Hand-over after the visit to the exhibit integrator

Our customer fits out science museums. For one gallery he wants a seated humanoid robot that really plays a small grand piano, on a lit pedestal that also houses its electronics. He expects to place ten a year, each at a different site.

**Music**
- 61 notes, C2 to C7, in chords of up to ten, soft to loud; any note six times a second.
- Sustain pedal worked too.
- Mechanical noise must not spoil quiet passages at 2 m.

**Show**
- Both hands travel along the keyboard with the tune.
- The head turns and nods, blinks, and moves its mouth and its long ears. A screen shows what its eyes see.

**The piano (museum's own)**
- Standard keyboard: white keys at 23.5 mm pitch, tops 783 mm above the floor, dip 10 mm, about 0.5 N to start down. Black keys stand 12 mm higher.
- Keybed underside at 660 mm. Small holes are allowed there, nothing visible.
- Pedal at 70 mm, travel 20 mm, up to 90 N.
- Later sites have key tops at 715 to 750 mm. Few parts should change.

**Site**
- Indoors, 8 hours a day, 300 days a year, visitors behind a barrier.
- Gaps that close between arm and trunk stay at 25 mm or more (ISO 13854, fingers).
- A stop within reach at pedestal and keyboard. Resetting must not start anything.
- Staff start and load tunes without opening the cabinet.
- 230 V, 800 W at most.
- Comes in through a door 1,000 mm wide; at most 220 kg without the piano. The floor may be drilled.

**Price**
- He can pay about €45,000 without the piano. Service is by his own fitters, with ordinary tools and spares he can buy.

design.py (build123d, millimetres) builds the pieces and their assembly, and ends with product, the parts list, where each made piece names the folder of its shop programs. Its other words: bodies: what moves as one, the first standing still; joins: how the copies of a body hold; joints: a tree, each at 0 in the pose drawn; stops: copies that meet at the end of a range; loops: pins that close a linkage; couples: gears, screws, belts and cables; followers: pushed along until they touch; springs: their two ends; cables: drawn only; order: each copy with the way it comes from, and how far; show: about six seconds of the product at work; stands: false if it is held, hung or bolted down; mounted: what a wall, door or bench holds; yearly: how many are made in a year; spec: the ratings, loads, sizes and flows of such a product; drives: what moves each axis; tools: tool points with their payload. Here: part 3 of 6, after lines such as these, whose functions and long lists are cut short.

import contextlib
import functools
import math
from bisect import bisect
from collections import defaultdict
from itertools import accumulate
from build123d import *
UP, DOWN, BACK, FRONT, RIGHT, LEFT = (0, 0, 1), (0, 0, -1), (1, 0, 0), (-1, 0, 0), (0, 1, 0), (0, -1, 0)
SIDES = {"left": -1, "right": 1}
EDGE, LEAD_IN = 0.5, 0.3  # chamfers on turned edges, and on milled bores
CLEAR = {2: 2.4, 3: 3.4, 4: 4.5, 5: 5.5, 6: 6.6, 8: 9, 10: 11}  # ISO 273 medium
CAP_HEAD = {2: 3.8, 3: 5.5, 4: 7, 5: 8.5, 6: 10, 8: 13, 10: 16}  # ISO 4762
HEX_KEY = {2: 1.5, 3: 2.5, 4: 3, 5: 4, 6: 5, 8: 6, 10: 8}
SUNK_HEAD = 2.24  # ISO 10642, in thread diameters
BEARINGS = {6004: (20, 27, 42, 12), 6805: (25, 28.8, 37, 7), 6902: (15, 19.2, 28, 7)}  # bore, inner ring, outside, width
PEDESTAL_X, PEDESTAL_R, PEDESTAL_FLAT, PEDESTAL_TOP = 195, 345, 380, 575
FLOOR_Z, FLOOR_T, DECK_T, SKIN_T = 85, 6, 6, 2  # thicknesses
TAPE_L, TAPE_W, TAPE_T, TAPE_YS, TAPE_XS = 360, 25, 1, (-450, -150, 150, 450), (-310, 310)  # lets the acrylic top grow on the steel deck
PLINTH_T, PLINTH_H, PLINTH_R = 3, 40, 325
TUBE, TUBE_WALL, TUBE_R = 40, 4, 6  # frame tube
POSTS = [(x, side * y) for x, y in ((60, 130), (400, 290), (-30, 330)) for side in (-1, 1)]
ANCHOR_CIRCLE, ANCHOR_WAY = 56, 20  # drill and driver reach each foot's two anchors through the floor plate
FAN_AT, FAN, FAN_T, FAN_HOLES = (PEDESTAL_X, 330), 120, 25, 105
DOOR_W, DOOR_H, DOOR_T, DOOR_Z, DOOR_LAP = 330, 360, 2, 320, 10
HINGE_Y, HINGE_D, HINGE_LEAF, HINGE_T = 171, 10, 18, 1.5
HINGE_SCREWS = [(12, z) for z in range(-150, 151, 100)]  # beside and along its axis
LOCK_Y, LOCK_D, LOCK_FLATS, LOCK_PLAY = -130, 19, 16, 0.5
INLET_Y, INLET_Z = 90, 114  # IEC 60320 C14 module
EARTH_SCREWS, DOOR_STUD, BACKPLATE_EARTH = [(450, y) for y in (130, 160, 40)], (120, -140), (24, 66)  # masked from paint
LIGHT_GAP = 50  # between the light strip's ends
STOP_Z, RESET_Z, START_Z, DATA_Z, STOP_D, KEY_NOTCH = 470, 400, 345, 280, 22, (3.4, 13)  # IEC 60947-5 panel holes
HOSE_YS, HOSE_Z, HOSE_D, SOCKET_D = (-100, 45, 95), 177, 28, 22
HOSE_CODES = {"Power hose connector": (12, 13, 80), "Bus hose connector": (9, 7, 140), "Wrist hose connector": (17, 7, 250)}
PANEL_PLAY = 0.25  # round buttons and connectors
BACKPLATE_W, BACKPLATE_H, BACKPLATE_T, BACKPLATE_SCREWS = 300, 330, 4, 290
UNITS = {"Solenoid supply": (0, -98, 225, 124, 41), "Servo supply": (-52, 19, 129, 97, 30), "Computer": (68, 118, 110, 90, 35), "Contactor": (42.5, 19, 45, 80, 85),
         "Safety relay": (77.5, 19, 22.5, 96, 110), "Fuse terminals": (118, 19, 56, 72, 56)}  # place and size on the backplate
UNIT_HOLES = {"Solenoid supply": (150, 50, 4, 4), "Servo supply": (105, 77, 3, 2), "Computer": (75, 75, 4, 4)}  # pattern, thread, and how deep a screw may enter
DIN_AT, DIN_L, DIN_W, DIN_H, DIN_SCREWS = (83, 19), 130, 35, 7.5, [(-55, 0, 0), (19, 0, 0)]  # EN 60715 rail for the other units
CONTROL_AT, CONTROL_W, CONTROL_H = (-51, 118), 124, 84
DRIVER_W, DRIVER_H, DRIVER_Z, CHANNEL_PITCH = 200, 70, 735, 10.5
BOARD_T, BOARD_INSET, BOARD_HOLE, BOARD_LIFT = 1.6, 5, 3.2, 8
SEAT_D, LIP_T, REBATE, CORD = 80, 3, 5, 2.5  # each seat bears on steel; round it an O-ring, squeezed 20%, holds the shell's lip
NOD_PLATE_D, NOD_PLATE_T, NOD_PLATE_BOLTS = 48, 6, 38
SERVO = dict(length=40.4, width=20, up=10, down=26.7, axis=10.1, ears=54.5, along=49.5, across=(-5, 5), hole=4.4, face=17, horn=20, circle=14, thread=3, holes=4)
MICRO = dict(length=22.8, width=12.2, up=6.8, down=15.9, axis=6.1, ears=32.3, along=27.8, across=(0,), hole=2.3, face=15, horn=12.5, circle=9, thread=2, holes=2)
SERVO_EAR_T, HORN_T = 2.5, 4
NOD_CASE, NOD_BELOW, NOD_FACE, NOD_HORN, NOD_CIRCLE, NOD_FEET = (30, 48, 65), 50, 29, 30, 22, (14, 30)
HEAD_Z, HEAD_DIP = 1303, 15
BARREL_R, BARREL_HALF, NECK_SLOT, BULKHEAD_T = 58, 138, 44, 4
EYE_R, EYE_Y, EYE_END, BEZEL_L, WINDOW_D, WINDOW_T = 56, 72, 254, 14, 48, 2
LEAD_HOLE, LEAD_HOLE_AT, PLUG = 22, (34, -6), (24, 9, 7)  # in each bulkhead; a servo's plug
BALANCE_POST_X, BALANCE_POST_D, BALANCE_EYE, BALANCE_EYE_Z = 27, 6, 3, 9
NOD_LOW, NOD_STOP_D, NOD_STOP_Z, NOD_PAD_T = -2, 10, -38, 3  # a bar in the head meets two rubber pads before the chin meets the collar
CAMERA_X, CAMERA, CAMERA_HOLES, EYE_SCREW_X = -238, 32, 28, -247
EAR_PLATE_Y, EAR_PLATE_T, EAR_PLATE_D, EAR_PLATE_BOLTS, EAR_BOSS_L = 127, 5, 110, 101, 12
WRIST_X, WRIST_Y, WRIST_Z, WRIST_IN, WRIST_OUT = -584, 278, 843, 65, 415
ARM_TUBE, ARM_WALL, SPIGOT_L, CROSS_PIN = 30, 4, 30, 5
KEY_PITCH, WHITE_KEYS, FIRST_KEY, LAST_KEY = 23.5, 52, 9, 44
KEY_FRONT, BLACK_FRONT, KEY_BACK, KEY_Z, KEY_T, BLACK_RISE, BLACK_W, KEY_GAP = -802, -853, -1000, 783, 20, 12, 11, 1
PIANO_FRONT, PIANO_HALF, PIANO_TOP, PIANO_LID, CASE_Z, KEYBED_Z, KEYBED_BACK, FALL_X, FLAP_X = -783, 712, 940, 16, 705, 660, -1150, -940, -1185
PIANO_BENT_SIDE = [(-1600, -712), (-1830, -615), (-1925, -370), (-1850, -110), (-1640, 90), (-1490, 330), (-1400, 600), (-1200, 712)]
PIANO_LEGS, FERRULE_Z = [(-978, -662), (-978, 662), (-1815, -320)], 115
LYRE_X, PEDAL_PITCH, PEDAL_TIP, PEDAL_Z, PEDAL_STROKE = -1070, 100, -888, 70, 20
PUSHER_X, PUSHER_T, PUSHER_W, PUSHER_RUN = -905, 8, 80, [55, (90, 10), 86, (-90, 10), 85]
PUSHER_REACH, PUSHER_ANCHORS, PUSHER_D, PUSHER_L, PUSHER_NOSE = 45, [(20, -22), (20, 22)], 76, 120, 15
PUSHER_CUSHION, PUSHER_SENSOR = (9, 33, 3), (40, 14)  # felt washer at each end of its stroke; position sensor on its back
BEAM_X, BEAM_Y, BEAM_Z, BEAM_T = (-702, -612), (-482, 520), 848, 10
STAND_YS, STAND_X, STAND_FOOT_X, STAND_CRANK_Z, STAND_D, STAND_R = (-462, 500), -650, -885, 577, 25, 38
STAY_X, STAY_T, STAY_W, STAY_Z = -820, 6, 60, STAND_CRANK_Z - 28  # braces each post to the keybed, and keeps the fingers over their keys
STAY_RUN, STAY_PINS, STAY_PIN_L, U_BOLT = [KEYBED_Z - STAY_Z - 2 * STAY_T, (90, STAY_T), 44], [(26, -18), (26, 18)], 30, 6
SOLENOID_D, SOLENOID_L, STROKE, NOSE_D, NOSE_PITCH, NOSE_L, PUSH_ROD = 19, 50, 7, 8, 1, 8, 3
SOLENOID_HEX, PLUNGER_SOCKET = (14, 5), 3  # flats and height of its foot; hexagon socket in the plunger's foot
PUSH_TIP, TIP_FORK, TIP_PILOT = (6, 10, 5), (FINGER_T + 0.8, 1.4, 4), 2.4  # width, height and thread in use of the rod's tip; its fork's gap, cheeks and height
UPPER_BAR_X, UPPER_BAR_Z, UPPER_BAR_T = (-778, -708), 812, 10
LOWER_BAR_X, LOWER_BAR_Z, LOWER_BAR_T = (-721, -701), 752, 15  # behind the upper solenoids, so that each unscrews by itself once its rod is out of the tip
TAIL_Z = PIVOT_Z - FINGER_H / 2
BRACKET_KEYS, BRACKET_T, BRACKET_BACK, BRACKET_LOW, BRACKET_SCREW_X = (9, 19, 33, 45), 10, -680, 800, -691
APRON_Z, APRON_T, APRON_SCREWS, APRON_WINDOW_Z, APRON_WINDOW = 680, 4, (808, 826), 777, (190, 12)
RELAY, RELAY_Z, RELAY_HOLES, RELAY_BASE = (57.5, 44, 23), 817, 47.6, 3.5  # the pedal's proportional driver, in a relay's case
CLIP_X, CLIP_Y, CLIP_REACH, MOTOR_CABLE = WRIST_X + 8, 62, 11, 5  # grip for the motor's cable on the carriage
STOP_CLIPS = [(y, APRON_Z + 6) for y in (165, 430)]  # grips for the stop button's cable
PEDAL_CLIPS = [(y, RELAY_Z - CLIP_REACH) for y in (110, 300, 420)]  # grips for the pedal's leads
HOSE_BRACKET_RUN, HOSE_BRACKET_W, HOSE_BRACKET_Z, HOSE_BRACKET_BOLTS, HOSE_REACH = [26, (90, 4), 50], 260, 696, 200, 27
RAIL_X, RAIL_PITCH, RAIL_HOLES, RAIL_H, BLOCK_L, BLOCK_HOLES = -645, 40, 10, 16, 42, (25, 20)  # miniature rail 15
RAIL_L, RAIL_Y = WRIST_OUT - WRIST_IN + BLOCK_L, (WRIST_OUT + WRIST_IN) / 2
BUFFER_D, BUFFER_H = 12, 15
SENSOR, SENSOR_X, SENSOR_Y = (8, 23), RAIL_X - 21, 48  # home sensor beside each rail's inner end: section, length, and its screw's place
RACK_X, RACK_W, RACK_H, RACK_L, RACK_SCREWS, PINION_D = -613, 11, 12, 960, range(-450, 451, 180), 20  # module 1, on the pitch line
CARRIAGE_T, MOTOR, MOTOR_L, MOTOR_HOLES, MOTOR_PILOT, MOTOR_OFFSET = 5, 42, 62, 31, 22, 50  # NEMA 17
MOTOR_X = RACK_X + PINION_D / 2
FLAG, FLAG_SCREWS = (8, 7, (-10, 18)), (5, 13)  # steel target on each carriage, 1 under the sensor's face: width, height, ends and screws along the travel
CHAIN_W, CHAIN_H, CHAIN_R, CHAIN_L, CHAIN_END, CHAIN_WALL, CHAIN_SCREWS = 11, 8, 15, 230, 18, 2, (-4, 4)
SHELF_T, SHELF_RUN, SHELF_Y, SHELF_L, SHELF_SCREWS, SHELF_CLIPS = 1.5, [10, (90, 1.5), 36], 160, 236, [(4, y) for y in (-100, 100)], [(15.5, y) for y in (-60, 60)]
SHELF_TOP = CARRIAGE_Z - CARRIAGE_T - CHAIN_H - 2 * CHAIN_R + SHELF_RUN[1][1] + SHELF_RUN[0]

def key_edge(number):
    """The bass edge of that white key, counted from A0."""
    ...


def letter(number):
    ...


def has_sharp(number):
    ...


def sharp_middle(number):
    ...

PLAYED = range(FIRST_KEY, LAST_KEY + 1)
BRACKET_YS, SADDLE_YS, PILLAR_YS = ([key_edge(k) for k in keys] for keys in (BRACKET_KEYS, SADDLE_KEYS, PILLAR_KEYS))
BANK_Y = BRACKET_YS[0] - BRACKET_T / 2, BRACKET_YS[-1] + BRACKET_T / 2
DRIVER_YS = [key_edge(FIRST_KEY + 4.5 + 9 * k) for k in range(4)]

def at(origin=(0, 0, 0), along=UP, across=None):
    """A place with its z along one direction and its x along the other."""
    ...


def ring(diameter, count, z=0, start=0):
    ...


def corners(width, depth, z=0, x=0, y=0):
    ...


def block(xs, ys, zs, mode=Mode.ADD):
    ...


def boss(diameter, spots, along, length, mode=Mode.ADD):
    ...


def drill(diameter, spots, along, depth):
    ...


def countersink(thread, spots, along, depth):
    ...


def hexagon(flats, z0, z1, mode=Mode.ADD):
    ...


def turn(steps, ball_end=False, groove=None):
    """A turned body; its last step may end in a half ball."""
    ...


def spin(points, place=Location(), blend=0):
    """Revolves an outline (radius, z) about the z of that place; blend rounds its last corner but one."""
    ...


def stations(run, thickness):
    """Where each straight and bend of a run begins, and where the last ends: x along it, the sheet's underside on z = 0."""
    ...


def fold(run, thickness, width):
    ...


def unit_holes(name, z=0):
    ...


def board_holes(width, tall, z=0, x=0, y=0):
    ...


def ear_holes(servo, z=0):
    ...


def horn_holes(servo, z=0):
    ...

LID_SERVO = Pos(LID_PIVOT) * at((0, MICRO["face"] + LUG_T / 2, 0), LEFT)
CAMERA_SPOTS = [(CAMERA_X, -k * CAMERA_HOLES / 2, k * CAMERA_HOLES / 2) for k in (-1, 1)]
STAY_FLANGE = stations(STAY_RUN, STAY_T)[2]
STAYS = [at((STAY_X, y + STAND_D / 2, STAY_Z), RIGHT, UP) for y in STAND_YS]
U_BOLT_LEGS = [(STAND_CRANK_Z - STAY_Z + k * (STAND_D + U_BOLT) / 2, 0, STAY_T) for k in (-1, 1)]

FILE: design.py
def make_board_apron():
    with BuildPart() as apron:
        block(BANK_Y, (APRON_Z, BEAM_Z - 2), (0, APRON_T))
        with BuildSketch(), Locations(*[(y, APRON_WINDOW_Z) for y in DRIVER_YS]):
            SlotOverall(*APRON_WINDOW)  # for the solenoids' leads
        extrude(amount=APRON_T, mode=Mode.SUBTRACT)
        drill(CLEAR[4], [(y, z, 0) for y in BRACKET_YS for z in APRON_SCREWS], UP, APRON_T)
        drill(3, [hole for y in DRIVER_YS for hole in board_holes(DRIVER_W, DRIVER_H, 0, y, DRIVER_Z)] + STOP_CLIPS + PEDAL_CLIPS, UP, APRON_T)
        drill(3, [(side * SHELF_Y + y, SHELF_TOP - down) for side in (-1, 1) for down, y in SHELF_SCREWS], UP, APRON_T)
        drill(4, [(k * HOSE_BRACKET_BOLTS / 2, HOSE_BRACKET_Z - 8, 0) for k in (-1, 0, 1)] + [(k * RELAY_HOLES / 2, RELAY_Z, 0) for k in (-1, 1)], UP, APRON_T)
    return apron.part


HOSE_SHELF = stations(HOSE_BRACKET_RUN, APRON_T)[2]


def make_hose_bracket():
    with BuildPart() as bracket:
        fold(HOSE_BRACKET_RUN, APRON_T, HOSE_BRACKET_W)
        drill(CLEAR[4], [(8, k * HOSE_BRACKET_BOLTS / 2, 0) for k in (-1, 0, 1)], UP, APRON_T)
        with BuildSketch(Plane(HOSE_SHELF)), Locations(*[(HOSE_REACH, y) for y in HOSE_YS]):
            Circle(SOCKET_D / 2 + PANEL_PLAY)
        extrude(amount=APRON_T, mode=Mode.SUBTRACT)
    return bracket.part


def make_carriage_plate():
    """About the wrist's y and its own middle plane; turned over, it serves the other side."""
    front, back, step, end = SENSOR_X - FLAG[0] / 2, WRIST_X + 14, MOTOR_X - MOTOR / 2 - 1, MOTOR_OFFSET + MOTOR / 2 + 1
    with BuildPart() as plate:
        with BuildSketch() as outline:
            Polygon((front, -18), (back, -18), (back, end), (step, end), (step, 18), (front, 18), align=None)
            fillet(outline.vertices(), 4)
        extrude(amount=CARRIAGE_T / 2, both=True)
        z = -CARRIAGE_T / 2
        drill(CLEAR[3], corners(*BLOCK_HOLES, z, RAIL_X) + corners(MOTOR_HOLES, MOTOR_HOLES, z, MOTOR_X, MOTOR_OFFSET), UP, CARRIAGE_T)
        drill(MOTOR_PILOT + 0.4, [(MOTOR_X, MOTOR_OFFSET, z)], UP, CARRIAGE_T)
        drill(10.2, [(WRIST_X, 0, z)], UP, CARRIAGE_T)
        drill(CLEAR[3], [(SENSOR_X, y, z) for y in FLAG_SCREWS], UP, CARRIAGE_T)
        drill(3, [(CLIP_X, CLIP_Y, z)] + [(RAIL_X, y, z) for y in CHAIN_SCREWS], UP, CARRIAGE_T)
    return plate.part


def make_home_flag():
    width, tall, ends = FLAG
    with BuildPart() as flag:
        block(ends, (-width / 2, width / 2), (0, tall))
        drill(3, [(x, 0, 0) for x in FLAG_SCREWS], UP, tall)
    return flag.part


SHELF_FLOOR = stations(SHELF_RUN, SHELF_T)[2] * Pos(0, 0, SHELF_T)
SHELF_LANE = RAIL_X - BRACKET_BACK - APRON_T - SHELF_FLOOR.position.Z


def make_chain_shelf():
    """Tapped for the chain at both ends, so that it serves either side."""
    with BuildPart() as shelf:
        fold(SHELF_RUN, SHELF_T, SHELF_L)
        drill(CLEAR[3], SHELF_SCREWS, UP, SHELF_T)
        with BuildSketch(Plane(SHELF_FLOOR)), Locations(*SHELF_CLIPS, *[(SHELF_LANE, side * (RAIL_Y - SHELF_Y) + y) for side in (-1, 1) for y in CHAIN_SCREWS]):
            Circle(3 / 2)
        extrude(amount=-SHELF_T, mode=Mode.SUBTRACT)
    return shelf.part


PUSHER_SEAT = stations(PUSHER_RUN, PUSHER_T)[4] * Pos(PUSHER_REACH, 0, 0)


def make_pedal_bracket():
    with BuildPart() as bracket:
        fold(PUSHER_RUN, PUSHER_T, PUSHER_W)
        drill(CLEAR[8], [(*spot, 0) for spot in PUSHER_ANCHORS], UP, PUSHER_T)  # for the site's floor anchors
        drill(SOCKET_D + 0.5, [PUSHER_SEAT.position], UP, PUSHER_T)
    return bracket.part


def bare_board(width, tall):
    with BuildSketch() as outline:
        Rectangle(width, tall)
    extrude(outline.sketch, BOARD_T)
    drill(BOARD_HOLE, board_holes(width, tall), UP, BOARD_T)


def make_finger_board():
    with BuildPart() as board:
        bare_board(DRIVER_W, DRIVER_H)
    return board.part


def make_control_board():
    with BuildPart() as board:
        bare_board(CONTROL_W, CONTROL_H)
    return board.part

# Standard parts
def make_cap_screw(thread, length):
    with BuildPart() as screw:
        boss(thread, [(0, 0, 0)], DOWN, length)
        boss(CAP_HEAD[thread], [(0, 0, 0)], UP, thread)
        hexagon(HEX_KEY[thread], 0.45 * thread, thread, Mode.SUBTRACT)
    return screw.part


def make_button_screw(thread, length):
    r, top = {4: 3.8, 6: 5.25}[thread], 0.55 * thread
    with BuildPart() as screw:
        spin([(0, -length), (thread / 2, -length), (thread / 2, 0), (r, 0), (r, 0.2 * top), (0.5 * r, top), (0, top)])
        hexagon({4: 2.5, 6: 4}[thread], 0.4 * top, top, Mode.SUBTRACT)
    return screw.part


def make_countersunk_screw(thread, length):
    r = SUNK_HEAD * thread / 2
    with BuildPart() as screw:
        spin([(0, -length), (thread / 2, -length), (thread / 2, thread / 2 - r), (r, 0), (0, 0)])
        hexagon({3: 2, 5: 3, 10: 6}[thread], -0.4 * thread, 0, Mode.SUBTRACT)
    return screw.part


def make_tapping_screw(thread, length):
    r, top = 0.95 * thread, 0.83 * thread
    with BuildPart() as screw:
        spin([(0, -length), (0.1 * thread, -length), (thread / 2, 0.8 * thread - length), (thread / 2, 0), (r, 0), (r, 0.58 * top), (0.65 * r, top), (0, top)])
        block((-r / 2, r / 2), (-0.3, 0.3), (top / 2, top), Mode.SUBTRACT)
        block((-0.3, 0.3), (-r / 2, r / 2), (top / 2, top), Mode.SUBTRACT)
    return screw.part


def make_set_screw(thread, length):
    with BuildPart() as screw:
        boss(thread, [(0, 0, 0)], DOWN, length)
        hexagon(thread / 2, -thread / 2, 0, Mode.SUBTRACT)
    return screw.part


def make_nut(thread, flats, thick):
    with BuildPart() as nut:
        hexagon(flats, 0, thick)
        drill(thread, [(0, 0, 0)], UP, thick)
    return nut.part


def make_weld_nut_m10():
    with BuildPart() as nut:
        hexagon(17, 0, 8)
        boss(12.5, [(0, 0, 0)], DOWN, 1.15)
        drill(10, [(0, 0, 8)], DOWN, 10)
    return nut.part


def make_lock_nut(thread, flats, thick, tall):
    with BuildPart() as nut:
        hexagon(flats, 0, thick)
        spin([(0, thick), (0.47 * flats, thick), (0.47 * flats, 0.9 * tall), (0.4 * flats, tall), (0, tall)])
        drill(thread, [(0, 0, 0)], UP, tall)
    return nut.part


def make_sleeve(bore, outside, length):
    """Washers, shims, spacers, spring pins and bearing rings."""
    with BuildPart() as sleeve:
        boss(outside, [(0, 0, 0)], UP, length)
        drill(bore, [(0, 0, 0)], UP, length)
    return sleeve.part


def make_inner_ring(size):
    bore, ring_d, _, width = BEARINGS[size]
    return make_sleeve(bore, ring_d, width)


def make_outer_ring(size):
    _, ring_d, outside, width = BEARINGS[size]
    return make_sleeve(ring_d + 0.1, outside, width)


def make_dowel(diameter, length):
    with BuildPart() as dowel:
        turn(([(diameter, length)], []))
    return dowel.part


def make_circlip(groove, outside, lug):
    with BuildPart() as clip:
        boss(outside, [(0, 0, 0)], UP, 1.2)
        lugs = [Vector(groove / 2 + lug / 2, 0).rotate(Axis.Z, k * 17) for k in (-1, 1)]
        boss(lug + 0.2, lugs, UP, 1.2)
        drill(2, lugs, UP, 1.2)
        drill(groove, [(0, 0, 0)], UP, 1.2)
        block((0, outside), (-1.5, 1.5), (0, 1.2), Mode.SUBTRACT)
    return clip.part


def make_standoff(thread, flats, length, stud):
    with BuildPart() as standoff:
        hexagon(flats, 0, length)
        boss(thread, [(0, 0, 0)], DOWN, stud)
        drill(thread, [(0, 0, length)], DOWN, 2 * thread)
    return standoff.part


def make_u_bolt():
    """Round a stand post, about the keybed stay's origin."""
    (low, _, _), (high, _, _) = U_BOLT_LEGS
    with BuildPart() as bolt:
        with BuildSketch(Plane.XY.offset(-STAND_D / 2)), Locations((high, 0)):
            Circle(U_BOLT / 2)
        revolve(axis=Axis(((low + high) / 2, 0, -STAND_D / 2), RIGHT), revolution_arc=180)
        boss(U_BOLT, [(x, 0, -STAND_D / 2) for x in (low, high)], UP, STAND_D / 2 + STAY_T + 10)
    return bolt.part


def make_spring_post():
    with BuildPart() as post:
        boss(BALANCE_POST_D, [(0, 0, 0)], UP, BALANCE_EYE_Z + BALANCE_EYE)
        for k in (-1, 1):
            block((k * 0.9, k * BALANCE_POST_D), (-BALANCE_POST_D, BALANCE_POST_D), (4, 2 * BALANCE_EYE_Z), Mode.SUBTRACT)
        drill(BALANCE_EYE + 0.2, [(-1, 0, BALANCE_EYE_Z)], BACK, 2)
        boss(4, [(0, 0, 0)], DOWN, NOD_PLATE_T)
    return post.part


def make_nod_pad():
    with BuildPart() as pad:
        boss(NOD_STOP_D, [(0, 0, 0)], DOWN, NOD_PAD_T)
    return pad.part


def make_cable_clip():
    """About its screw; the cable runs along y."""
    r = MOTOR_CABLE / 2 + 1
    with BuildPart() as clip:
        block((-4, CLIP_REACH), (-5, 5), (0, 2))
        boss(2 * r, [(CLIP_REACH, -5, r)], RIGHT, 10)
        drill(MOTOR_CABLE, [(CLIP_REACH, -5, r)], RIGHT, 10)
        drill(CLEAR[3], [(0, 0, 0)], UP, 2)
    return clip.part


# Bought units
def make_levelling_foot():
    with BuildPart() as foot:
        spin([(0, 0), (40, 0), (40, 5), (18, 5), (10, 17), (7, 24), (5, 24), (5, 124), (0, 124)])
        hexagon(14, 22, 29)
        drill(CLEAR[8], ring(ANCHOR_CIRCLE, 2, start=90), UP, 5)  # for the site's floor anchors
        hexagon(5, 119, 124, Mode.SUBTRACT)
    return foot.part


def make_foam_tape():
    with BuildPart() as tape:
        Box(TAPE_L, TAPE_W, TAPE_T, align=(Align.CENTER, Align.CENTER, Align.MIN))
    return tape.part


def make_light_strip():
    with BuildPart() as strip:
        with BuildSketch():
            SlotCenterToCenter(PEDESTAL_FLAT, 2 * PLINTH_R + PLINTH_T + 8, rotation=90)
            SlotCenterToCenter(PEDESTAL_FLAT, 2 * PLINTH_R + PLINTH_T + 0.2, rotation=90, mode=Mode.SUBTRACT)
        extrude(amount=10)
        block((-LIGHT_GAP / 2, LIGHT_GAP / 2), (-2 * PLINTH_R, 0), (0, 10), Mode.SUBTRACT)
    return strip.part


def make_fan():
    with BuildPart() as fan:
        block((-FAN / 2, FAN / 2), (-FAN / 2, FAN / 2), (0, FAN_T))
        drill(FAN - 4, [(0, 0, 0)], UP, FAN_T)
        boss(42, [(0, 0, 0)], UP, FAN_T - 2)
        block((-FAN / 2, FAN / 2), (-2, 2), (0, 3))
        block((-2, 2), (-FAN / 2, FAN / 2), (0, 3))
        with Locations((0, 0, 13)), PolarLocations(36, 7):
            Box(36, 24, 1.2, rotation=(35, 0, 0))
        drill(CLEAR[4], corners(FAN_HOLES, FAN_HOLES), UP, FAN_T)
    return fan.part


def make_unit(name):
    """A cased unit on the backplate, with its terminal step at +x."""
    width, tall, deep = UNITS[name][2:]
    with BuildPart() as unit:
        block((-width / 2, width / 2), (-tall / 2, tall / 2), (0 if name in UNIT_HOLES else 3, deep))
        block((width / 2 - 10, width / 2), (4 - tall / 2, tall / 2 - 4), (deep - 12, deep), Mode.SUBTRACT)
        if name in UNIT_HOLES:
            drill(UNIT_HOLES[name][2], unit_holes(name), UP, UNIT_HOLES[name][3] + 1)
        else:
            for half, z in ((DIN_W / 2 - 0.6, 0), (DIN_W / 2 + 0.05, DIN_H - 1.05)):
                block((-width, width), (-half, half), (z, DIN_H), Mode.SUBTRACT)
    return unit.part


def make_din_rail():
    with BuildPart() as rail:
        with BuildSketch(Plane.YZ):
            Polygon((0, 0), (13.5, 0), (13.5, DIN_H - 1), (DIN_W / 2, DIN_H - 1), (DIN_W / 2, DIN_H), (12.5, DIN_H), (12.5, 1), (0, 1), align=None)
            mirror(about=Plane.YZ)
        extrude(amount=DIN_L / 2, both=True)
        drill(CLEAR[4], DIN_SCREWS, UP, 1)
    return rail.part


def make_pedal_driver():
    length, width, tall = RELAY
    with BuildPart() as relay:
        block((-length / 2, length / 2), (-width / 2, width / 2), (0, tall))
        for k in (-1, 1):
            block((k * (RELAY_HOLES / 2 - 5), k * length), (-5, 5), (RELAY_BASE, tall), Mode.SUBTRACT)
        drill(CLEAR[4], ring(RELAY_HOLES, 2), UP, RELAY_BASE)
    return relay.part


def make_grommet(hole, bore, wall):
    """A snap bush in a wall from z = 0 down."""
    r, behind_wall = hole / 2 - 0.1, -wall - 0.2
    with BuildPart() as grommet:
        spin([(bore / 2, 2), (r + 2.5, 2), (r + 2.5, 0), (r, 0), (r, behind_wall), (r + 0.5, behind_wall), (r - 0.4, behind_wall - 3), (bore / 2, behind_wall - 3)])
        with BuildSketch():  # slits free the locking fingers
            with PolarLocations(0, 4, angular_range=180):
                Rectangle(hole + 2, 1)
        extrude(amount=behind_wall - 3, mode=Mode.SUBTRACT)
        Box(hole, 1, 4, align=(Align.MIN, Align.CENTER, Align.CENTER), mode=Mode.SUBTRACT)  # split, to go over a made-up lead
    return grommet.part


def make_window_edging():
    length, tall = APRON_WINDOW
    with BuildPart() as edging:
        for grow, z, thick, mode in ((0, -APRON_T, APRON_T, Mode.ADD), (5, 0, 2, Mode.ADD), (5, -APRON_T - 2, 2, Mode.ADD), (-3, -APRON_T - 2, APRON_T + 4, Mode.SUBTRACT)):
            with BuildSketch(Plane.XY.offset(z)):
                SlotOverall(length + grow, tall + grow)
            extrude(amount=thick, mode=mode)
    return edging.part


def make_chain_end():
    """About its middle; the chain runs along y."""
    with BuildPart() as end:
        block((-CHAIN_W / 2, CHAIN_W / 2), (-CHAIN_END / 2, CHAIN_END / 2), (0, CHAIN_H))
        block((CHAIN_WALL - CHAIN_W / 2, CHAIN_W / 2 - CHAIN_WALL), (-CHAIN_END, CHAIN_END), (CHAIN_WALL, CHAIN_H), Mode.SUBTRACT)
        countersink(3, [(0, y, CHAIN_WALL) for y in CHAIN_SCREWS], DOWN, CHAIN_WALL)
    return end.part


def make_cable_tie():
    """Round a stand post and the pedal's leads."""
    with BuildPart() as tie:
        for grow, mode in ((1.2, Mode.ADD), (0, Mode.SUBTRACT)):
            with BuildSketch():
                Circle(STAND_D / 2 + grow)
                with Locations((0, -STAND_D / 2)):
                    SlotOverall(14 + 2 * grow, 5 + 2 * grow, rotation=90)
            extrude(amount=3.6, mode=mode)
    return tie.part


def make_lip_ring():
    with BuildPart() as cord:
        Torus((SEAT_D + CORD) / 2, CORD / 2)
    return cord.part


def make_earth_stud():
    with BuildPart() as stud:
        spin([(0, 0), (2.75, 0), (2.75, 1), (2, 1), (2, 10), (0, 10)])
    return stud.part


def make_hose_connector(name):
    # socket and plug, mated; ribs on the plug mark its two keys
    with BuildPart() as connector:
        spin([(0, -20), (9, -20), (9, -12), (SOCKET_D / 2, -12), (SOCKET_D / 2, 0), (17, 0), (17, 16), (15, 18), (15, 30), (0, 30)])
        with Locations(*[Rot(0, 0, angle) * Pos(15, 0, 23) for angle in (0, HOSE_CODES[name][2])]):
            Box(3, 2, 14)
    return connector.part


def hinge_leaf(side, level):
    """One leaf with every second knuckle, about the hinge's axis z."""
    knuckles = 7
    pitch = (DOOR_H - 10) / knuckles
    starts = [(0, 0, (k - knuckles / 2) * pitch) for k in range(knuckles)]
    block((level, level + HINGE_T), (0, side * HINGE_LEAF), (starts[0][2], -starts[0][2]))
    boss(HINGE_D, starts[side < 0::2], UP, pitch)
    drill(HINGE_D + 1, [(0, 0, z - 0.3) for _, _, z in starts[side > 0::2]], UP, pitch + 0.6)


def make_hinge_wall_leaf():
    with BuildPart() as leaf:
        hinge_leaf(1, -HINGE_D / 2 - 0.5)
        drill(CLEAR[3], [(0, *spot) for spot in HINGE_SCREWS], FRONT, HINGE_D)
    return leaf.part


def make_hinge_door_leaf():
    with BuildPart() as leaf:
        hinge_leaf(-1, DOOR_T - HINGE_D / 2 - 0.5)
    return leaf.part


def make_lock_barrel():
    with BuildPart() as barrel:
        spin([(6, -12), (LOCK_D / 2, -12), (LOCK_D / 2, 0), (16, 0), (15, 4), (6, 4)])
        for k in (-1, 1):
            block((-LOCK_D, LOCK_D), (k * LOCK_FLATS / 2, k * LOCK_D), (-12, 0), Mode.SUBTRACT)
    return barrel.part


def make_lock_knob():
    with BuildPart() as knob:
        spin([(0, -13), (5.9, -13), (5.9, 4), (14, 4), (17, 14), (15, 20), (0, 20)])
        block((-4, 4), (-4, 4), (-14.5, -13))
        block((-1, 1), (-4, 4), (6, 20), Mode.SUBTRACT)  # keyway
        drill(4, [(0, 0, -14.5)], UP, 10)
    return knob.part


def make_lock_cam():
    """Cranked so that its tip lies behind the wall."""
    face = -DOOR_T - SKIN_T - LOCK_PLAY
    with BuildPart() as cam:
        block((-8, 8), (-20, 9), (-15, -13))
        block((-8, 8), (-20, -18), (-15, face))
        block((-8, 8), (-35, -18), (face - 2, face))
        block((-4.05, 4.05), (-4.05, 4.05), (-15, -13), Mode.SUBTRACT)
    return cam.part


def make_servo_case(servo):
    end, half, overhang = servo["axis"], servo["width"] / 2, (servo["ears"] - servo["length"]) / 2
    with BuildPart() as case:
        block((end - servo["length"], end), (-half, half), (-servo["down"], servo["up"]))
        block((end - servo["length"] - overhang, end + overhang), (-half, half), (0, SERVO_EAR_T))
        drill(servo["hole"], ear_holes(servo), UP, SERVO_EAR_T)
        boss(11.6, [(0, 0, 0)], UP, servo["face"] - HORN_T - 0.5)
        drill(6, [(0, 0, servo["up"] - 4)], UP, 20)
    return case.part


def make_servo_horn(servo):
    """The splined output with its round aluminium horn."""
    with BuildPart() as horn:
        boss(5.9, [(0, 0, servo["face"])], DOWN, servo["face"] - servo["up"] + 4)
        boss(servo["horn"], [(0, 0, servo["face"])], DOWN, HORN_T)
        drill(servo["thread"], horn_holes(servo, servo["face"]), DOWN, HORN_T)
    return horn.part


def make_nod_servo_case():
    depth, width, tall = NOD_CASE
    with BuildPart() as case:
        block((-depth / 2, depth / 2), (-width / 2, width / 2), (-NOD_BELOW, tall - NOD_BELOW))
        fillet(case.edges().filter_by(Axis.Y).group_by(Axis.Z)[-1], 6)
        drill(8.1, [(0, -width / 2, 0)], RIGHT, width)
        drill(3, corners(*NOD_FEET, -NOD_BELOW), UP, 7)
    return case.part


def make_nod_servo_horns():
    with BuildPart() as horns:
        boss(8, [(0, -NOD_FACE, 0)], RIGHT, 2 * NOD_FACE)
        for side in (-1, 1):
            boss(NOD_HORN, [(0, side * NOD_FACE, 0)], (0, -side, 0), NOD_FACE - NOD_CASE[1] / 2 - 0.2)
            drill(3, [(u, side * NOD_FACE, v) for u, v, _ in ring(NOD_CIRCLE, 4)], (0, -side, 0), 6)
    return horns.part


def make_eye_camera():
    with BuildPart() as camera:
        block((CAMERA_X, CAMERA_X + BOARD_T), (-CAMERA / 2, CAMERA / 2), (-CAMERA / 2, CAMERA / 2))
        boss(14, [(CAMERA_X, 0, 0)], FRONT, 26)
        block((CAMERA_X + BOARD_T, CAMERA_X + 7), (-6, 6), (-14, -9))
        drill(2.4, CAMERA_SPOTS, BACK, BOARD_T)
    return camera.part


def make_servo_plug():
    # plug and socket, mated
    with BuildPart() as plug:
        Box(*PLUG, align=(Align.CENTER, Align.CENTER, Align.MIN))
        block((-2, 7), (-1.5, 1.5), (PLUG[2], PLUG[2] + 1.5))  # latch
    return plug.part


def make_home_sensor():
    """About its screw; the round sensing face lies on top of the far end, and looks away from the beam."""
    side, length = SENSOR
    with BuildPart() as sensor:
        block((-6, length - 6), (-side / 2, side / 2), (0, side))
        drill(CLEAR[3], [(0, 0, 0)], UP, side)
        drill(side - 1, [(length - 6 - side / 2, 0, side)], DOWN, 0.1)
    return sensor.part


def make_rod_end():
    """ISO 12240-4, M10; the stud points to -z, the eye's axis is x."""
    with BuildPart() as body:
        boss(28, [(-5.25, 0, 0)], BACK, 10.5)
        boss(10, [(0, 0, -12)], DOWN, 36)
        Sphere(9.56, rotation=(0, 90, 0), mode=Mode.SUBTRACT)
    return body.part


def make_rod_end_ball():
    with BuildPart() as ball:
        Sphere(9.5)
        Box(20, 20, 14, mode=Mode.INTERSECT)
        drill(10, [(0, 0, -7)], UP, 14)
    return ball.part


def make_rail():
    with BuildPart() as rail:
        block((-7.5, 7.5), (-RAIL_L / 2, RAIL_L / 2), (0, 10))
        for side in (-1, 1):
            block((side * 6.3, side * 8), (-RAIL_L / 2, RAIL_L / 2), (5, 7.5), Mode.SUBTRACT)
        with Locations((0, 0, 10)), GridLocations(1, RAIL_PITCH, 1, RAIL_HOLES):
            CounterBoreHole(1.75, 3, 4.5)
    return rail.part


def make_rail_block():
    with BuildPart() as carriage:
        block((-16, 16), (-13.4, 13.4), (4, RAIL_H))
        block((-15.5, 15.5), (-BLOCK_L / 2, BLOCK_L / 2), (4, RAIL_H - 0.6))
        for half, zs in ((7.55, (0, 5.05)), (6.35, (5, 8)), (7.55, (7.45, 10.1))):
            block((-half, half), (-BLOCK_L, BLOCK_L), zs, Mode.SUBTRACT)
        drill(3, corners(*BLOCK_HOLES, RAIL_H), DOWN, 4)
    return carriage.part


def make_buffer():
    with BuildPart() as buffer:
        boss(BUFFER_D, [(0, 0, 0)], UP, BUFFER_H)
        boss(4, [(0, 0, 0)], DOWN, 8)
    return buffer.part


def make_rack():
    with BuildPart() as rack:
        block((RACK_X - RACK_W, RACK_X), (-RACK_L / 2, RACK_L / 2), (-RACK_H, 0))
        spots = [(RACK_X - RACK_W / 2 - 1, y, -RACK_H) for y in RACK_SCREWS]
        drill(CLEAR[3] + 0.4, spots, UP, RACK_H)
        drill(6.5, spots, UP, 6)
    return rack.part


def make_pinion():
    with BuildPart() as pinion:
        boss(PINION_D - 0.2, [(0, 0, 8)], UP, 9)
        boss(16, [(0, 0, 17)], UP, 8)
        drill(5, [(0, 0, 8)], UP, 17)
        drill(3, [(0, 0, 21)], BACK, 8)
    return pinion.part


def make_slide_motor():
    with BuildPart() as motor:
        block((-MOTOR / 2, MOTOR / 2), (-MOTOR / 2, MOTOR / 2), (-MOTOR_L, 0))
        chamfer(motor.edges().filter_by(Axis.Z), 4.5)
        boss(MOTOR_PILOT, [(0, 0, 0)], UP, 2)
        drill(5.1, [(0, 0, 2)], DOWN, 40)
        drill(3, corners(MOTOR_HOLES, MOTOR_HOLES), DOWN, 4.5)
        block((MOTOR / 2, MOTOR / 2 + 6), (-10, 10), (2 - MOTOR_L, 11 - MOTOR_L))
    return motor.part


def make_slide_motor_shaft():
    with BuildPart() as shaft:
        boss(5, [(0, 0, -38)], UP, 62)
        block((2, 3), (-3, 3), (9, 24), Mode.SUBTRACT)
    return shaft.part


def solenoid(diameter, length, nose, nose_length, rod):
    """A tubular push solenoid under z = 0, with its threaded nose above."""
    core = diameter * 0.22
    spin([(core - 1, -length), (diameter / 2, -length), (diameter / 2, 0), (nose / 2, 0), (nose / 2, nose_length), (rod / 2 + 0.1, nose_length),
          (rod / 2 + 0.1, -10), (core + 0.1, -10), (core + 0.1, 2 - length), (core - 1, 2 - length)])


def plunger(diameter, length, stroke, rod, reach, cushion=0):
    core, foot, shoulder = diameter * 0.22, 2 + cushion - length, -10 - cushion - stroke
    spin([(0, foot), (core, foot), (core, shoulder), (rod / 2, shoulder), (rod / 2, reach - 0.5), (rod / 2 - 1, reach), (0, reach)])


def make_finger_solenoid():
    with BuildPart() as body:
        solenoid(SOLENOID_D, SOLENOID_L, NOSE_D, NOSE_L, PUSH_ROD)
        with BuildSketch(Plane.XY.offset(-SOLENOID_L)):  # a box spanner goes over the leads onto its foot
            Circle(SOLENOID_D)
            RegularPolygon(SOLENOID_HEX[0] / 2, 6, major_radius=False, mode=Mode.SUBTRACT)
        extrude(amount=SOLENOID_HEX[1], mode=Mode.SUBTRACT)
    return body.part


ROD_TOP = TAIL_Z - PUSH_TIP[1] + PUSH_TIP[2]


def make_plunger_tip():
    """About the rod's end, which forms its own tight thread in it. The fork straddles the finger's tail and can't turn, so one hexagon key
    in the plunger's foot sets the finger from below: half a turn moves the fingertip 0.7, and ten turns free the rod for a change of solenoid."""
    (width, length, engaged), (gap, cheek, tall) = PUSH_TIP, TIP_FORK
    crown, half = length - engaged, gap / 2 + cheek
    with BuildPart() as tip:
        block((-width / 2, width / 2), (-half, half), (-engaged, crown + tall))
        with BuildSketch(Plane.XZ), Locations((0, crown - width / 2)):
            Rectangle(width, length, align=(Align.CENTER, Align.MIN))
            Circle(width / 2, mode=Mode.SUBTRACT)
        extrude(amount=gap / 2, both=True, mode=Mode.SUBTRACT)
        chamfer(tip.edges().filter_by(Axis.X).group_by(Axis.Z)[-1].sort_by(Axis.Y)[1:3], EDGE)
        drill(TIP_PILOT, [(0, 0, -engaged)], UP, engaged + 2)
    return tip.part


def finger_plunger(bar_z):
    plunger(SOLENOID_D, SOLENOID_L, STROKE, PUSH_ROD, ROD_TOP - bar_z)
    hexagon(PLUNGER_SOCKET, -SOLENOID_L, 2 * PLUNGER_SOCKET - SOLENOID_L, Mode.SUBTRACT)


def make_upper_plunger():
    with BuildPart() as core:
        finger_plunger(UPPER_BAR_Z)
    return core.part


def make_lower_plunger():
    with BuildPart() as core:
        finger_plunger(LOWER_BAR_Z)
    return core.part


def make_pedal_solenoid():
    with BuildPart() as body:
        solenoid(PUSHER_D, PUSHER_L, SOCKET_D, PUSHER_NOSE, 8)
        boss(PUSHER_SENSOR[0], [(0, 0, 2 - PUSHER_L)], DOWN, PUSHER_SENSOR[1] + 2)
        drill(3, [(0, 0, 2 - PUSHER_L)], DOWN, PUSHER_SENSOR[1] + 2)  # vent
    return body.part


def make_pedal_plunger():
    reach = PUSHER_SEAT.position.Z + PUSHER_T - PEDAL_Z
    with BuildPart() as core:
        plunger(PUSHER_D, PUSHER_L, PEDAL_STROKE, 8, reach - 1, PUSHER_CUSHION[2])
        spin([(0, reach - 10), (9, reach - 10), (9, reach - 3), (3, reach), (0, reach)])  # the rubber pad, which screws along the rod to meet the pedal
    return core.part


# Emergency stop, to its data sheet
ESTOP_COLLAR = 29.5  # collar diameter
ESTOP_COLLAR_H = 11  # collar height
ESTOP_HEAD = 40  # mushroom head diameter
ESTOP_HEAD_H = 19  # head height
ESTOP_RISE = 39  # head's top above the panel
ESTOP_TRAVEL = 5  # travel to the latch
ESTOP_MAX_PANEL = 5  # thickest panel
ESTOP_NUT = 29  # fixing ring diameter
ESTOP_NUT_H = 6  # fixing ring height
ESTOP_DEEP = 47  # depth behind the panel's front
ESTOP_BLOCK_W = 10  # width of one contact block
ESTOP_BLOCK_L = 38  # length of the contact blocks
ESTOP_BLOCKS = 2  # contact blocks side by side
ESTOP_SCREW = 5.5  # head of a terminal screw, turned from behind


def make_estop_body():
    with BuildPart() as body:
        Cylinder(ESTOP_COLLAR / 2, ESTOP_COLLAR_H, align=(Align.CENTER, Align.CENTER, Align.MIN))
        fillet(body.edges().group_by(Axis.Z)[-1], 1.2)
        Cylinder(STOP_D / 2, ESTOP_MAX_PANEL + ESTOP_NUT_H + 2, rotation=(180, 0, 0), align=(Align.CENTER, Align.CENTER, Align.MIN))
        with Locations((0, 0, ESTOP_COLLAR_H)):
            Cylinder(0.41 * STOP_D + 0.15, 2 * ESTOP_TRAVEL + 2, mode=Mode.SUBTRACT)  # the head's stem slides here
    return body.part


def make_estop_head():
    with BuildPart() as head:
        with Locations((0, 0, ESTOP_RISE - ESTOP_HEAD_H / 2)):
            Cylinder(ESTOP_HEAD / 2, ESTOP_HEAD_H)
        fillet(head.edges().group_by(Axis.Z)[-1], 0.5 * ESTOP_HEAD_H)
        fillet(head.edges().group_by(Axis.Z)[0], 1.5)
        with Locations((0, 0, ESTOP_COLLAR_H - 0.8)):
            Cylinder(0.41 * STOP_D, ESTOP_RISE - ESTOP_COLLAR_H - 2, align=(Align.CENTER, Align.CENTER, Align.MIN))
        with BuildSketch(Plane.XY.offset(ESTOP_RISE)):  # arrows that show the way to turn
            for a in (0, 120, 240):
                SlotArc(CenterArc((0, 0), 0.19 * ESTOP_HEAD, a, 60), 0.035 * ESTOP_HEAD)
                with Locations(Location((0.19 * ESTOP_HEAD * math.cos(math.radians(a)), 0.19 * ESTOP_HEAD * math.sin(math.radians(a)), 0), (0, 0, a + 30))):
                    RegularPolygon(0.07 * ESTOP_HEAD, 3)
        extrude(amount=-0.7, mode=Mode.SUBTRACT)
    return head.part


def make_estop_nut():
    with BuildPart() as nut:
        with Locations((0, 0, -SKIN_T - ESTOP_NUT_H / 2)):
            Cylinder(ESTOP_NUT / 2, ESTOP_NUT_H)
            with PolarLocations(ESTOP_NUT / 2, 12):
                Cylinder(0.05 * ESTOP_NUT, ESTOP_NUT_H, mode=Mode.SUBTRACT)
            Cylinder(STOP_D / 2, ESTOP_NUT_H, mode=Mode.SUBTRACT)
    return nut.part


def make_estop_contacts():
    top = -ESTOP_MAX_PANEL - ESTOP_NUT_H - 2
    with BuildPart() as contacts:
        with Locations((0, 0, top - 3)):
            Box(ESTOP_COLLAR, ESTOP_COLLAR, 6)  # coupling on the body's end
        fillet(contacts.edges().filter_by(Axis.Z), 2)
        with Locations((0, 0, (top - 6 - ESTOP_DEEP) / 2)):
            with GridLocations(ESTOP_BLOCK_W, 0, ESTOP_BLOCKS, 1):
                Box(ESTOP_BLOCK_W - 0.3, ESTOP_BLOCK_L, ESTOP_DEEP + top - 6)
        with GridLocations(ESTOP_BLOCK_W, ESTOP_BLOCK_L, ESTOP_BLOCKS, 2):
            with Locations((0, 0, 8 - ESTOP_DEEP)):
                Box(4.5, 12, 4.5, mode=Mode.SUBTRACT)  # the wire goes in at the block's end
        with GridLocations(ESTOP_BLOCK_W, ESTOP_BLOCK_L - 10, ESTOP_BLOCKS, 2):
            with Locations((0, 0, -ESTOP_DEEP)):
                Cylinder(ESTOP_SCREW / 2 + 0.5, 6, mode=Mode.SUBTRACT)
            with Locations((0, 0, 2.2 - ESTOP_DEEP)):
                Cylinder(ESTOP_SCREW / 2, 2.4)  # terminal screw, sunk
            with Locations((0, 0, 1 - ESTOP_DEEP)):
                Box(ESTOP_SCREW, 1, 1.6, mode=Mode.SUBTRACT)
    return contacts.part


# Reset and start buttons, to their data sheet
RESET_BEZEL = 29.5  # bezel diameter
RESET_BEZEL_H = 11  # bezel height
RESET_THREAD = 22  # barrel thread, major diameter
RESET_BUTTON = 22.5  # button diameter
RESET_RAISE = 0  # button's top above the bezel
RESET_TRAVEL = 4  # button travel
RESET_PANEL = 2  # panel thickness for which the nut is drawn
RESET_BLOCKS = [-10]  # x of each contact block's middle
RESET_BLOCK_L = 40  # contact block length, along y
RESET_DEPTH = 52  # depth behind the panel's front


def make_reset_barrel():
    with BuildPart() as barrel:
        with Locations((0, 0, RESET_BEZEL_H / 2)):
            Cylinder(RESET_BEZEL / 2, RESET_BEZEL_H)
        chamfer(barrel.edges().sort_by(Axis.Z)[-1], 2.2)
        with Locations((0, 0, -9)):
            Cylinder(RESET_THREAD / 2, 18)
        with Locations((0, 0, 1)):
            Cylinder(RESET_BUTTON / 2 + 0.15, 20, align=(Align.CENTER, Align.CENTER, Align.MIN), mode=Mode.SUBTRACT)
        with Locations((0, RESET_THREAD / 2, -0.8)):
            Box(3, 2.4, 1.6)  # key for the notch in the panel
    return barrel.part


def make_reset_button():
    with BuildPart() as button:
        with Locations((0, 0, 1.2 + RESET_TRAVEL)):
            Cylinder(RESET_BUTTON / 2, RESET_BEZEL_H + RESET_RAISE - 1.2 - RESET_TRAVEL, align=(Align.CENTER, Align.CENTER, Align.MIN))
        fillet(button.edges().sort_by(Axis.Z)[-1], 0.8)
    return button.part


def make_reset_nut():
    with BuildPart() as nut:
        with BuildSketch(Plane.XY.offset(-RESET_PANEL)):
            Circle(14)
            with PolarLocations(14, 12):
                Circle(1, mode=Mode.SUBTRACT)  # grips for the ring spanner
            Circle(RESET_THREAD / 2 + 0.05, mode=Mode.SUBTRACT)
        extrude(amount=-5)
    return nut.part


def make_reset_blocks():
    with BuildPart() as blocks:
        with BuildSketch(Plane.XY.offset(-14)):
            RectangleRounded(30, RESET_BLOCK_L, 2)  # collar that clips on the barrel
        extrude(amount=-10)
        with Locations((0, 0, -14)):
            Cylinder(RESET_THREAD / 2 + 0.05, 8, mode=Mode.SUBTRACT)
        with Locations(*[(x, 0, -12 - RESET_DEPTH / 2) for x in RESET_BLOCKS]):
            Box(9.6, RESET_BLOCK_L - 2, RESET_DEPTH - 24)
        with Locations(*[(x, s * (RESET_BLOCK_L / 2 - 6), -RESET_DEPTH) for x in RESET_BLOCKS for s in (-1, 1)]):
            Cylinder(3.3, 8, mode=Mode.SUBTRACT)  # terminal screws
        with Locations(*[(x, s * (RESET_BLOCK_L / 2 - 6), -RESET_DEPTH + 3) for x in RESET_BLOCKS for s in (-1, 1)]):
            Cylinder(2.8, 2.4)
            Box(6, 0.8, 1.2, align=(Align.CENTER, Align.CENTER, Align.MAX), mode=Mode.SUBTRACT)
    return blocks.part


DATA_BEZEL, DATA_DEEP, DATA_JACK = (29.5, 4), 32, (11.8, 7, 12)  # Ethernet coupler with an RJ45 jack (IEC 60603-7) at each end


def make_data_socket():
    (bezel, rise), (wide, tall, deep) = DATA_BEZEL, DATA_JACK
    with BuildPart() as socket:
        boss(bezel, [(0, 0, 0)], UP, rise)
        chamfer(socket.edges().sort_by(Axis.Z)[-1], 1)
        boss(STOP_D, [(0, 0, 0)], DOWN, deep)
        boss(STOP_D - 3, [(0, 0, 0)], DOWN, DATA_DEEP)
        with Locations((0, STOP_D / 2, -0.8)):
            Box(3, 2.4, 1.6)  # key for the notch in the panel
        for zs in ((rise - deep, rise), (-DATA_DEEP, deep - DATA_DEEP)):
            block((-wide / 2, wide / 2), (-tall / 2, tall / 2), zs, Mode.SUBTRACT)
            block((-2, 2), (0, tall / 2 + 3), zs, Mode.SUBTRACT)  # for the plug's latch
    return socket.part


# Mains inlet, to its data sheet
IEC_W = 31  # overall width
IEC_H = 51.5  # overall height
IEC_T = 3  # flange thickness
IEC_CUT_W = 27.5  # cut-out width
IEC_CUT_H = 47.5  # cut-out height
IEC_CUT_R = 2  # largest corner radius of the cut-out
IEC_INLET_Y = -13.5  # middle of the inlet from the middle of the cut-out
IEC_FUSE_Y = 0.3  # middle of the fuse drawer
IEC_SWITCH_Y = 14  # middle of the switch
IEC_TILT = 9  # the rocker's tilt to either side
IEC_BEHIND = 24  # depth of the body behind the panel's outside
IEC_TAB = 4.8  # tab width, 0.8 thick
IEC_TAB_L = 8  # tab length


def make_iec_inlet():
    floor = IEC_T - 16.5  # the pins stand on it
    with BuildPart() as inlet:
        with BuildSketch():
            RectangleRounded(IEC_W, IEC_H, 2)
        extrude(amount=IEC_T)
        with BuildSketch():
            RectangleRounded(IEC_CUT_W - 0.4, IEC_CUT_H - 0.4, IEC_CUT_R + 0.3)
        extrude(amount=-IEC_BEHIND)
        with BuildSketch(Plane.XY.offset(IEC_T)):
            with Locations((0, IEC_INLET_Y)):
                Polygon((-12.3, -8.3), (12.3, -8.3), (12.3, 3.3), (7.3, 8.3), (-7.3, 8.3), (-12.3, 3.3), align=None)
        extrude(amount=-16.5, mode=Mode.SUBTRACT)
        with Locations((-7, IEC_INLET_Y - 2, floor - 0.5), (7, IEC_INLET_Y - 2, floor - 0.5), (0, IEC_INLET_Y + 2, floor - 0.5)):
            Box(2, 4, 15.5, align=(Align.CENTER, Align.CENTER, Align.MIN))
        with Locations((-7, IEC_INLET_Y - 2, -IEC_BEHIND), (7, IEC_INLET_Y - 2, -IEC_BEHIND), (0, IEC_INLET_Y + 2, -IEC_BEHIND), *[(x, IEC_SWITCH_Y + y, -IEC_BEHIND) for x in (-4, 4) for y in (-3.5, 3.5)]):
            Box(0.8, IEC_TAB, 2 * IEC_TAB_L)
        with Locations((0, IEC_SWITCH_Y, IEC_T)):
            Box(19.2, 13, 18, mode=Mode.SUBTRACT)  # the rocker's well
        for side in (-1, 1):  # snaps that spring out behind the panel
            with BuildSketch(Plane.XZ):
                Polygon((side * (IEC_CUT_W / 2 - 0.5), -SKIN_T - 0.1), (side * (IEC_CUT_W / 2 + 1), -SKIN_T - 0.1), (side * (IEC_CUT_W / 2 - 0.5), -SKIN_T - 7), align=None)
            extrude(amount=4, both=True)
        with BuildSketch(Plane.XY.offset(IEC_T)):
            with Locations((0, IEC_FUSE_Y)):
                Rectangle(24, 8)
                Rectangle(23, 7, mode=Mode.SUBTRACT)
            with Locations((0, IEC_FUSE_Y - 3)):
                Rectangle(7, 2)  # notch to pull the drawer out
        extrude(amount=-1.5, mode=Mode.SUBTRACT)
    return inlet.part


def make_iec_rocker():
    with BuildPart() as rocker:
        with BuildSketch(Plane.XZ):
            Polygon((-8.8, 3.2), (0, 1.8), (8.8, 3.2), (8.2, -3), (-8.2, -3), align=None)
        extrude(amount=6.3, both=True)
    return rocker.part.moved(Location((0, IEC_SWITCH_Y, IEC_T - 1), (0, -IEC_TILT, 0)))


# Piano
def piano_plan(front, grow, z):
    side = [Vector(p) + Vector(p[0] + 1400, p[1]).normalized() * grow for p in PIANO_BENT_SIDE]
    with BuildSketch(Plane.XY.offset(z)) as plan:
        with BuildLine():
            Spline(*side, tangents=(FRONT, BACK), tangent_scalars=(1, 1))
            Polyline(side[-1], (front, side[-1].Y), (front, side[0].Y), side[0])
        make_face()
    return plan.sketch

def make_piano_case():
    keys = key_edge(0) - 1, key_edge(WHITE_KEYS) + 1
    lid = PIANO_TOP - PIANO_LID
    with BuildPart() as case:
        extrude(piano_plan(FALL_X - 10, 0, CASE_Z), lid - CASE_Z, dir=UP)
        extrude(piano_plan(FALL_X + 6, 10, lid), PIANO_LID, dir=UP)
        block((FLAP_X - 3, FLAP_X + 3), (-800, 800), (PIANO_TOP - 4, PIANO_TOP), Mode.SUBTRACT)
        with BuildSketch(Plane.XZ) as cheek:
            Polygon((KEYBED_BACK, KEYBED_Z), (PIANO_FRONT, KEYBED_Z), (PIANO_FRONT, KEY_Z + 27), (FALL_X + 14, KEY_Z + 37), (FALL_X, lid), (KEYBED_BACK, lid), align=None)
            fillet(cheek.vertices().filter_by_position(Axis.Y, KEY_Z, KEY_Z + 50), 22)
        extrude(amount=PIANO_HALF, both=True)
        block((FALL_X + 2, PIANO_FRONT), keys, (KEY_Z - 15, lid), Mode.SUBTRACT)
        block((KEY_BACK - 4, KEY_FRONT + 3), keys, (KEY_Z - 45, KEY_Z + BLACK_RISE + 2), Mode.SUBTRACT)
        block((KEY_BACK - 4, KEY_BACK), keys, (KEY_Z - 45, KEY_Z - KEY_T))
        for k in range(WHITE_KEYS):
            if has_sharp(k) and k not in PLAYED[:-1]:
                block((KEY_BACK - 4, BLACK_FRONT), (sharp_middle(k) - BLACK_W / 2, sharp_middle(k) + BLACK_W / 2), (KEY_Z + 0.5, KEY_Z + BLACK_RISE))
        for x, y in PIANO_LEGS:
            for z, size in ((FERRULE_Z, 52), (CASE_Z, 90)):
                with BuildSketch(Plane.XY.offset(z)), Locations((x, y)):
                    RectangleRounded(size, size, 6)
            loft()
            if x > KEYBED_BACK:
                with BuildSketch(Plane.XZ.offset(-y)), Locations((x, KEYBED_Z)):
                    Polygon((-135, 0), (-135, -18), (-70, -26), (-40, -58), (40, -58), (62, -26), (100, -18), (100, 0), align=None)
                extrude(amount=46, both=True)
        for y in (-60, 60):
            block((LYRE_X - 22, LYRE_X + 22), (y - 25, y + 25), (PEDAL_Z + 40, KEYBED_Z))
        block((LYRE_X - 50, LYRE_X + 50), (-155, 155), (PEDAL_Z - 35, PEDAL_Z + 45))
        for k in (-1, 0, 1):
            block((LYRE_X - 2, LYRE_X + 50), (k * PEDAL_PITCH - 10, k * PEDAL_PITCH + 10), (PEDAL_Z - 22, PEDAL_Z + 0.5), Mode.SUBTRACT)
        drill(CROSS_PIN, [(stay * STAY_FLANGE * Pos(spot)).position for stay in STAYS for spot in STAY_PINS], UP, STAY_PIN_L)  # drilled on site through the stays, once the keys lie under the fingers
    return case.part


def make_piano_castor():
    with BuildPart() as castor:
        block((-27, 27), (-27, 27), (FERRULE_Z - 50, FERRULE_Z))
        fillet(castor.edges().filter_by(Axis.Z), 6)
        block((-14, 14), (-21, 21), (16, FERRULE_Z - 50))
        boss(52, [(0, -16, 26)], RIGHT, 32)
    return castor.part


def make_piano_lid_hinge():
    with BuildPart() as hinge:
        boss(7, [(-30, -3.5, -4)], BACK, 60)
        block((-25, 25), (-2, 0), (-12, 0))
    return hinge.part


def make_piano_pedal():
    reach = PEDAL_TIP - LYRE_X
    with BuildPart() as pedal:
        with BuildSketch():
            Polygon((0, -10), (60, -10), (reach - 18, -18), (reach - 18, 18), (60, 10), (0, 10), align=None)
            with Locations((reach - 18, 0)):
                Circle(18)
        extrude(amount=-10)
    return pedal.part


def make_white_key(name):
    """About its own middle, with room for the sharps beside it."""
    number, half, room = next(k for k in PLAYED if letter(k) == name), (KEY_PITCH - KEY_GAP) / 2, BLACK_W / 2 + KEY_GAP
    with BuildPart() as key:
        block((KEY_BACK - 2, KEY_FRONT), (-half, half), (KEY_Z - KEY_T, KEY_Z))
        for y in (sharp_middle(k) - key_edge(number + 0.5) for k in (number - 1, number) if has_sharp(k)):
            block((KEY_BACK - 2, BLACK_FRONT + 3), (y - room, y + room), (0, KEY_Z), Mode.SUBTRACT)
    return key.part


def make_black_key():
    with BuildPart() as key:
        block((KEY_BACK - 2, BLACK_FRONT), (-BLACK_W / 2, BLACK_W / 2), (KEY_Z - KEY_T, KEY_Z + BLACK_RISE))
    return key.part


def make_idle_keys(first, end):
    with BuildPart() as keys:
        block((KEY_BACK - 2, KEY_FRONT), (key_edge(first) + KEY_GAP / 2, key_edge(end) - KEY_GAP / 2), (KEY_Z - KEY_T, KEY_Z))
        for k in range(first + 1, end):
            block((FALL_X, KEY_FRONT), (key_edge(k) - KEY_GAP / 2, key_edge(k) + KEY_GAP / 2), (0, KEY_Z), Mode.SUBTRACT)
    return keys.part


# Assembly: each copy is listed where it is fitted
PLACES, BODIES = defaultdict(list), defaultdict(list, frame=[])
ORDER, JOINS, JOINTS, STOPS, DRIVES, FOLLOWERS, SPRINGS, LOOPS, COUPLES, CABLES, MOUNTED = ([] for _ in range(11))
STEPS = [ORDER]
LOCKED = ("Cap screw", "Button screw", "Countersunk screw", "Set screw")  # the solenoids shake the whole exhibit: all get medium thread lock


def copy(piece, places, body="frame"):
    """Lists copies of a piece and gives their names."""
    names, piece = [], piece + ", thread lock" * piece.startswith(LOCKED)
    for place in places if isinstance(places, list) else [places]:
        PLACES[piece].append(place)
        names.append(f"{piece}-{len(PLACES[piece])}")
    BODIES[body] += names
    return names


def numbers(vector):
    return [round(v, 5) + 0.0 for v in Vector(vector)]


def point(place, spot=(0, 0, 0)):
    return numbers((place * Pos(spot)).position)


def way(place, direction=UP):
    return numbers((place * Pos(direction)).position - place.position)


def put(names, source, travel=60):
    STEPS[-1].append({"put": list(names), **({"from": numbers(source), "travel": travel} if STEPS[-1] else {})})


def join(names, others, how):
    JOINS.extend([name, other, how] for name in names for other in others)


def fit(piece, places, body="frame", source=None, travel=60, to=(), by=None):
    """Fits copies in one step; they come along their own z unless a source is given."""
    names = copy(piece, places, body)
    put(names, source or way(places[-1] if isinstance(places, list) else places), travel)
    join(names, to, by)
    return names


def screw(piece, place, spots, along=UP, body="frame", travel=45):
    """Screws whose heads lie at these spots of a piece, on the side that along points to."""
    return fit(piece, [place * at(spot, along) for spot in spots], body, travel=travel)


@contextlib.contextmanager
def aside(name, *moves):
    """Steps done on the bench; the group then goes in as one. moves: from its place outward."""
    STEPS.append([])
    yield
    steps = STEPS.pop()
    STEPS[-1] += [{"group": name, "steps": steps}, {"put": ["@" + name], "path": [numbers(move) for move in moves]}]


def joint(name, on, place, axis=UP, span=None, kind="hinge", **more):
    JOINTS.append({"name": name, "type": kind, "on": on, "moves": name, "at": point(place), "axis": way(place, axis), **({"range": list(span)} if span else {}), **more})


def stops(name, span, first, others):
    STOPS.extend({"joint": name, "at": end, "between": [first, other]} for end, other in zip(span, others))


def drive(name, unit, rated, peak, speed):
    DRIVES.append({"joint": name, "by": unit, "rated": rated, "peak": peak, "speed": speed})


def bearing(size, place, outer_body, inner_body, seat, source, shaft=()):
    outer, inner = copy(f"Bearing {size} outer ring", place, outer_body), copy(f"Bearing {size} inner ring", place, inner_body)
    put(outer + inner, source)
    join(outer, seat, "press")
    join(shaft, inner, "press")
    return inner


def servo(kind, place, on, moves, horn_turn=0):
    """A servo on its seat, with the screws through its ears."""
    sizes, fixing, rating = {"Servo": (SERVO, "Button screw M4x8", (0.65, 2, 180)), "Micro servo": (MICRO, "Tapping screw 2.2x9.5", (0.06, 0.18, 300))}[kind]
    unit = copy(f"{kind} case", place, on) + copy(f"{kind} horn", place * Rot(0, 0, horn_turn), moves)
    put(unit, way(place), 32)
    screw(fixing, place, ear_holes(sizes, SERVO_EAR_T), body=on, travel=20)
    drive(moves, unit, *rating)


BACK_X = PEDESTAL_X + PEDESTAL_R
FRONT_X = PEDESTAL_X - PEDESTAL_R
BACKPLATE = at((POSTS[0][0] + TUBE / 2, 0, DOOR_Z), BACK, RIGHT)
CONTROL = BACKPLATE * Pos(*CONTROL_AT, BACKPLATE_T + BOARD_LIFT)
STOP_BUTTON, RESET_SEAT, START_SEAT, DATA_SEAT = (at((PEDESTAL_X, PEDESTAL_FLAT / 2 + PEDESTAL_R, z), RIGHT) for z in (STOP_Z, RESET_Z, START_Z, DATA_Z))
INLET = at((BACK_X, INLET_Y, INLET_Z), BACK, UP)
DOOR_EARTH = at((BACK_X, DOOR_STUD[0], DOOR_Z + DOOR_STUD[1]), FRONT)
APRON = at((BRACKET_BACK, 0, 0), BACK, RIGHT)
PEDAL_RELAY = APRON * Pos(0, RELAY_Z, APRON_T)
DRIVERS = [APRON * Pos(y, DRIVER_Z, APRON_T + BOARD_LIFT) for y in DRIVER_YS]
HOSE_BRACKET = at((BRACKET_BACK + APRON_T, 0, HOSE_BRACKET_Z), BACK, DOWN)
HOSE_FEET = [at((FRONT_X, y, HOSE_Z), FRONT) for y in HOSE_YS]
HOSE_TOPS = [HOSE_BRACKET * HOSE_SHELF * at((HOSE_REACH, y, 0), DOWN) for y in HOSE_YS]
SHELVES = {name: at((BRACKET_BACK + APRON_T, side * SHELF_Y, SHELF_TOP), BACK, DOWN) for name, side in SIDES.items()}
HEAD = Pos(0, 0, HEAD_Z) * Rot(0, -HEAD_DIP, 0)
# The servos' plugs in the head: on the ear plates, on the eye inserts, and the mouth's on the left bulkhead; the lead from the neck comes in at +x
PLUGS = {"mouth": at((0, -NOD_FACE - BULKHEAD_T, 34), LEFT)}
PLUGS |= {f"{name} ear": at((26, side * EAR_PLATE_Y, 0), (0, -side, 0), DOWN) for name, side in SIDES.items()}
PLUGS |= {f"{name} eyelid": at((-215, side * EYE_Y + LID_SERVO.position.Y, 30), LEFT) for name, side in SIDES.items()}


def by_the_door(piece, places, travel):
    """Fits each copy inside the pedestal, through the door's opening."""
    for place in places:
        free = (place * Pos(0, 0, travel)).position
        ORDER.append({"put": copy(piece, place), "path": [numbers(free - place.position), numbers((0, -free.Y, DOOR_Z - free.Z)), [BACK_X + 100 - round(free.X), 0, 0]]})


def behind(places, thickness):
    return [place * at((0, 0, -thickness), DOWN) for place in places]
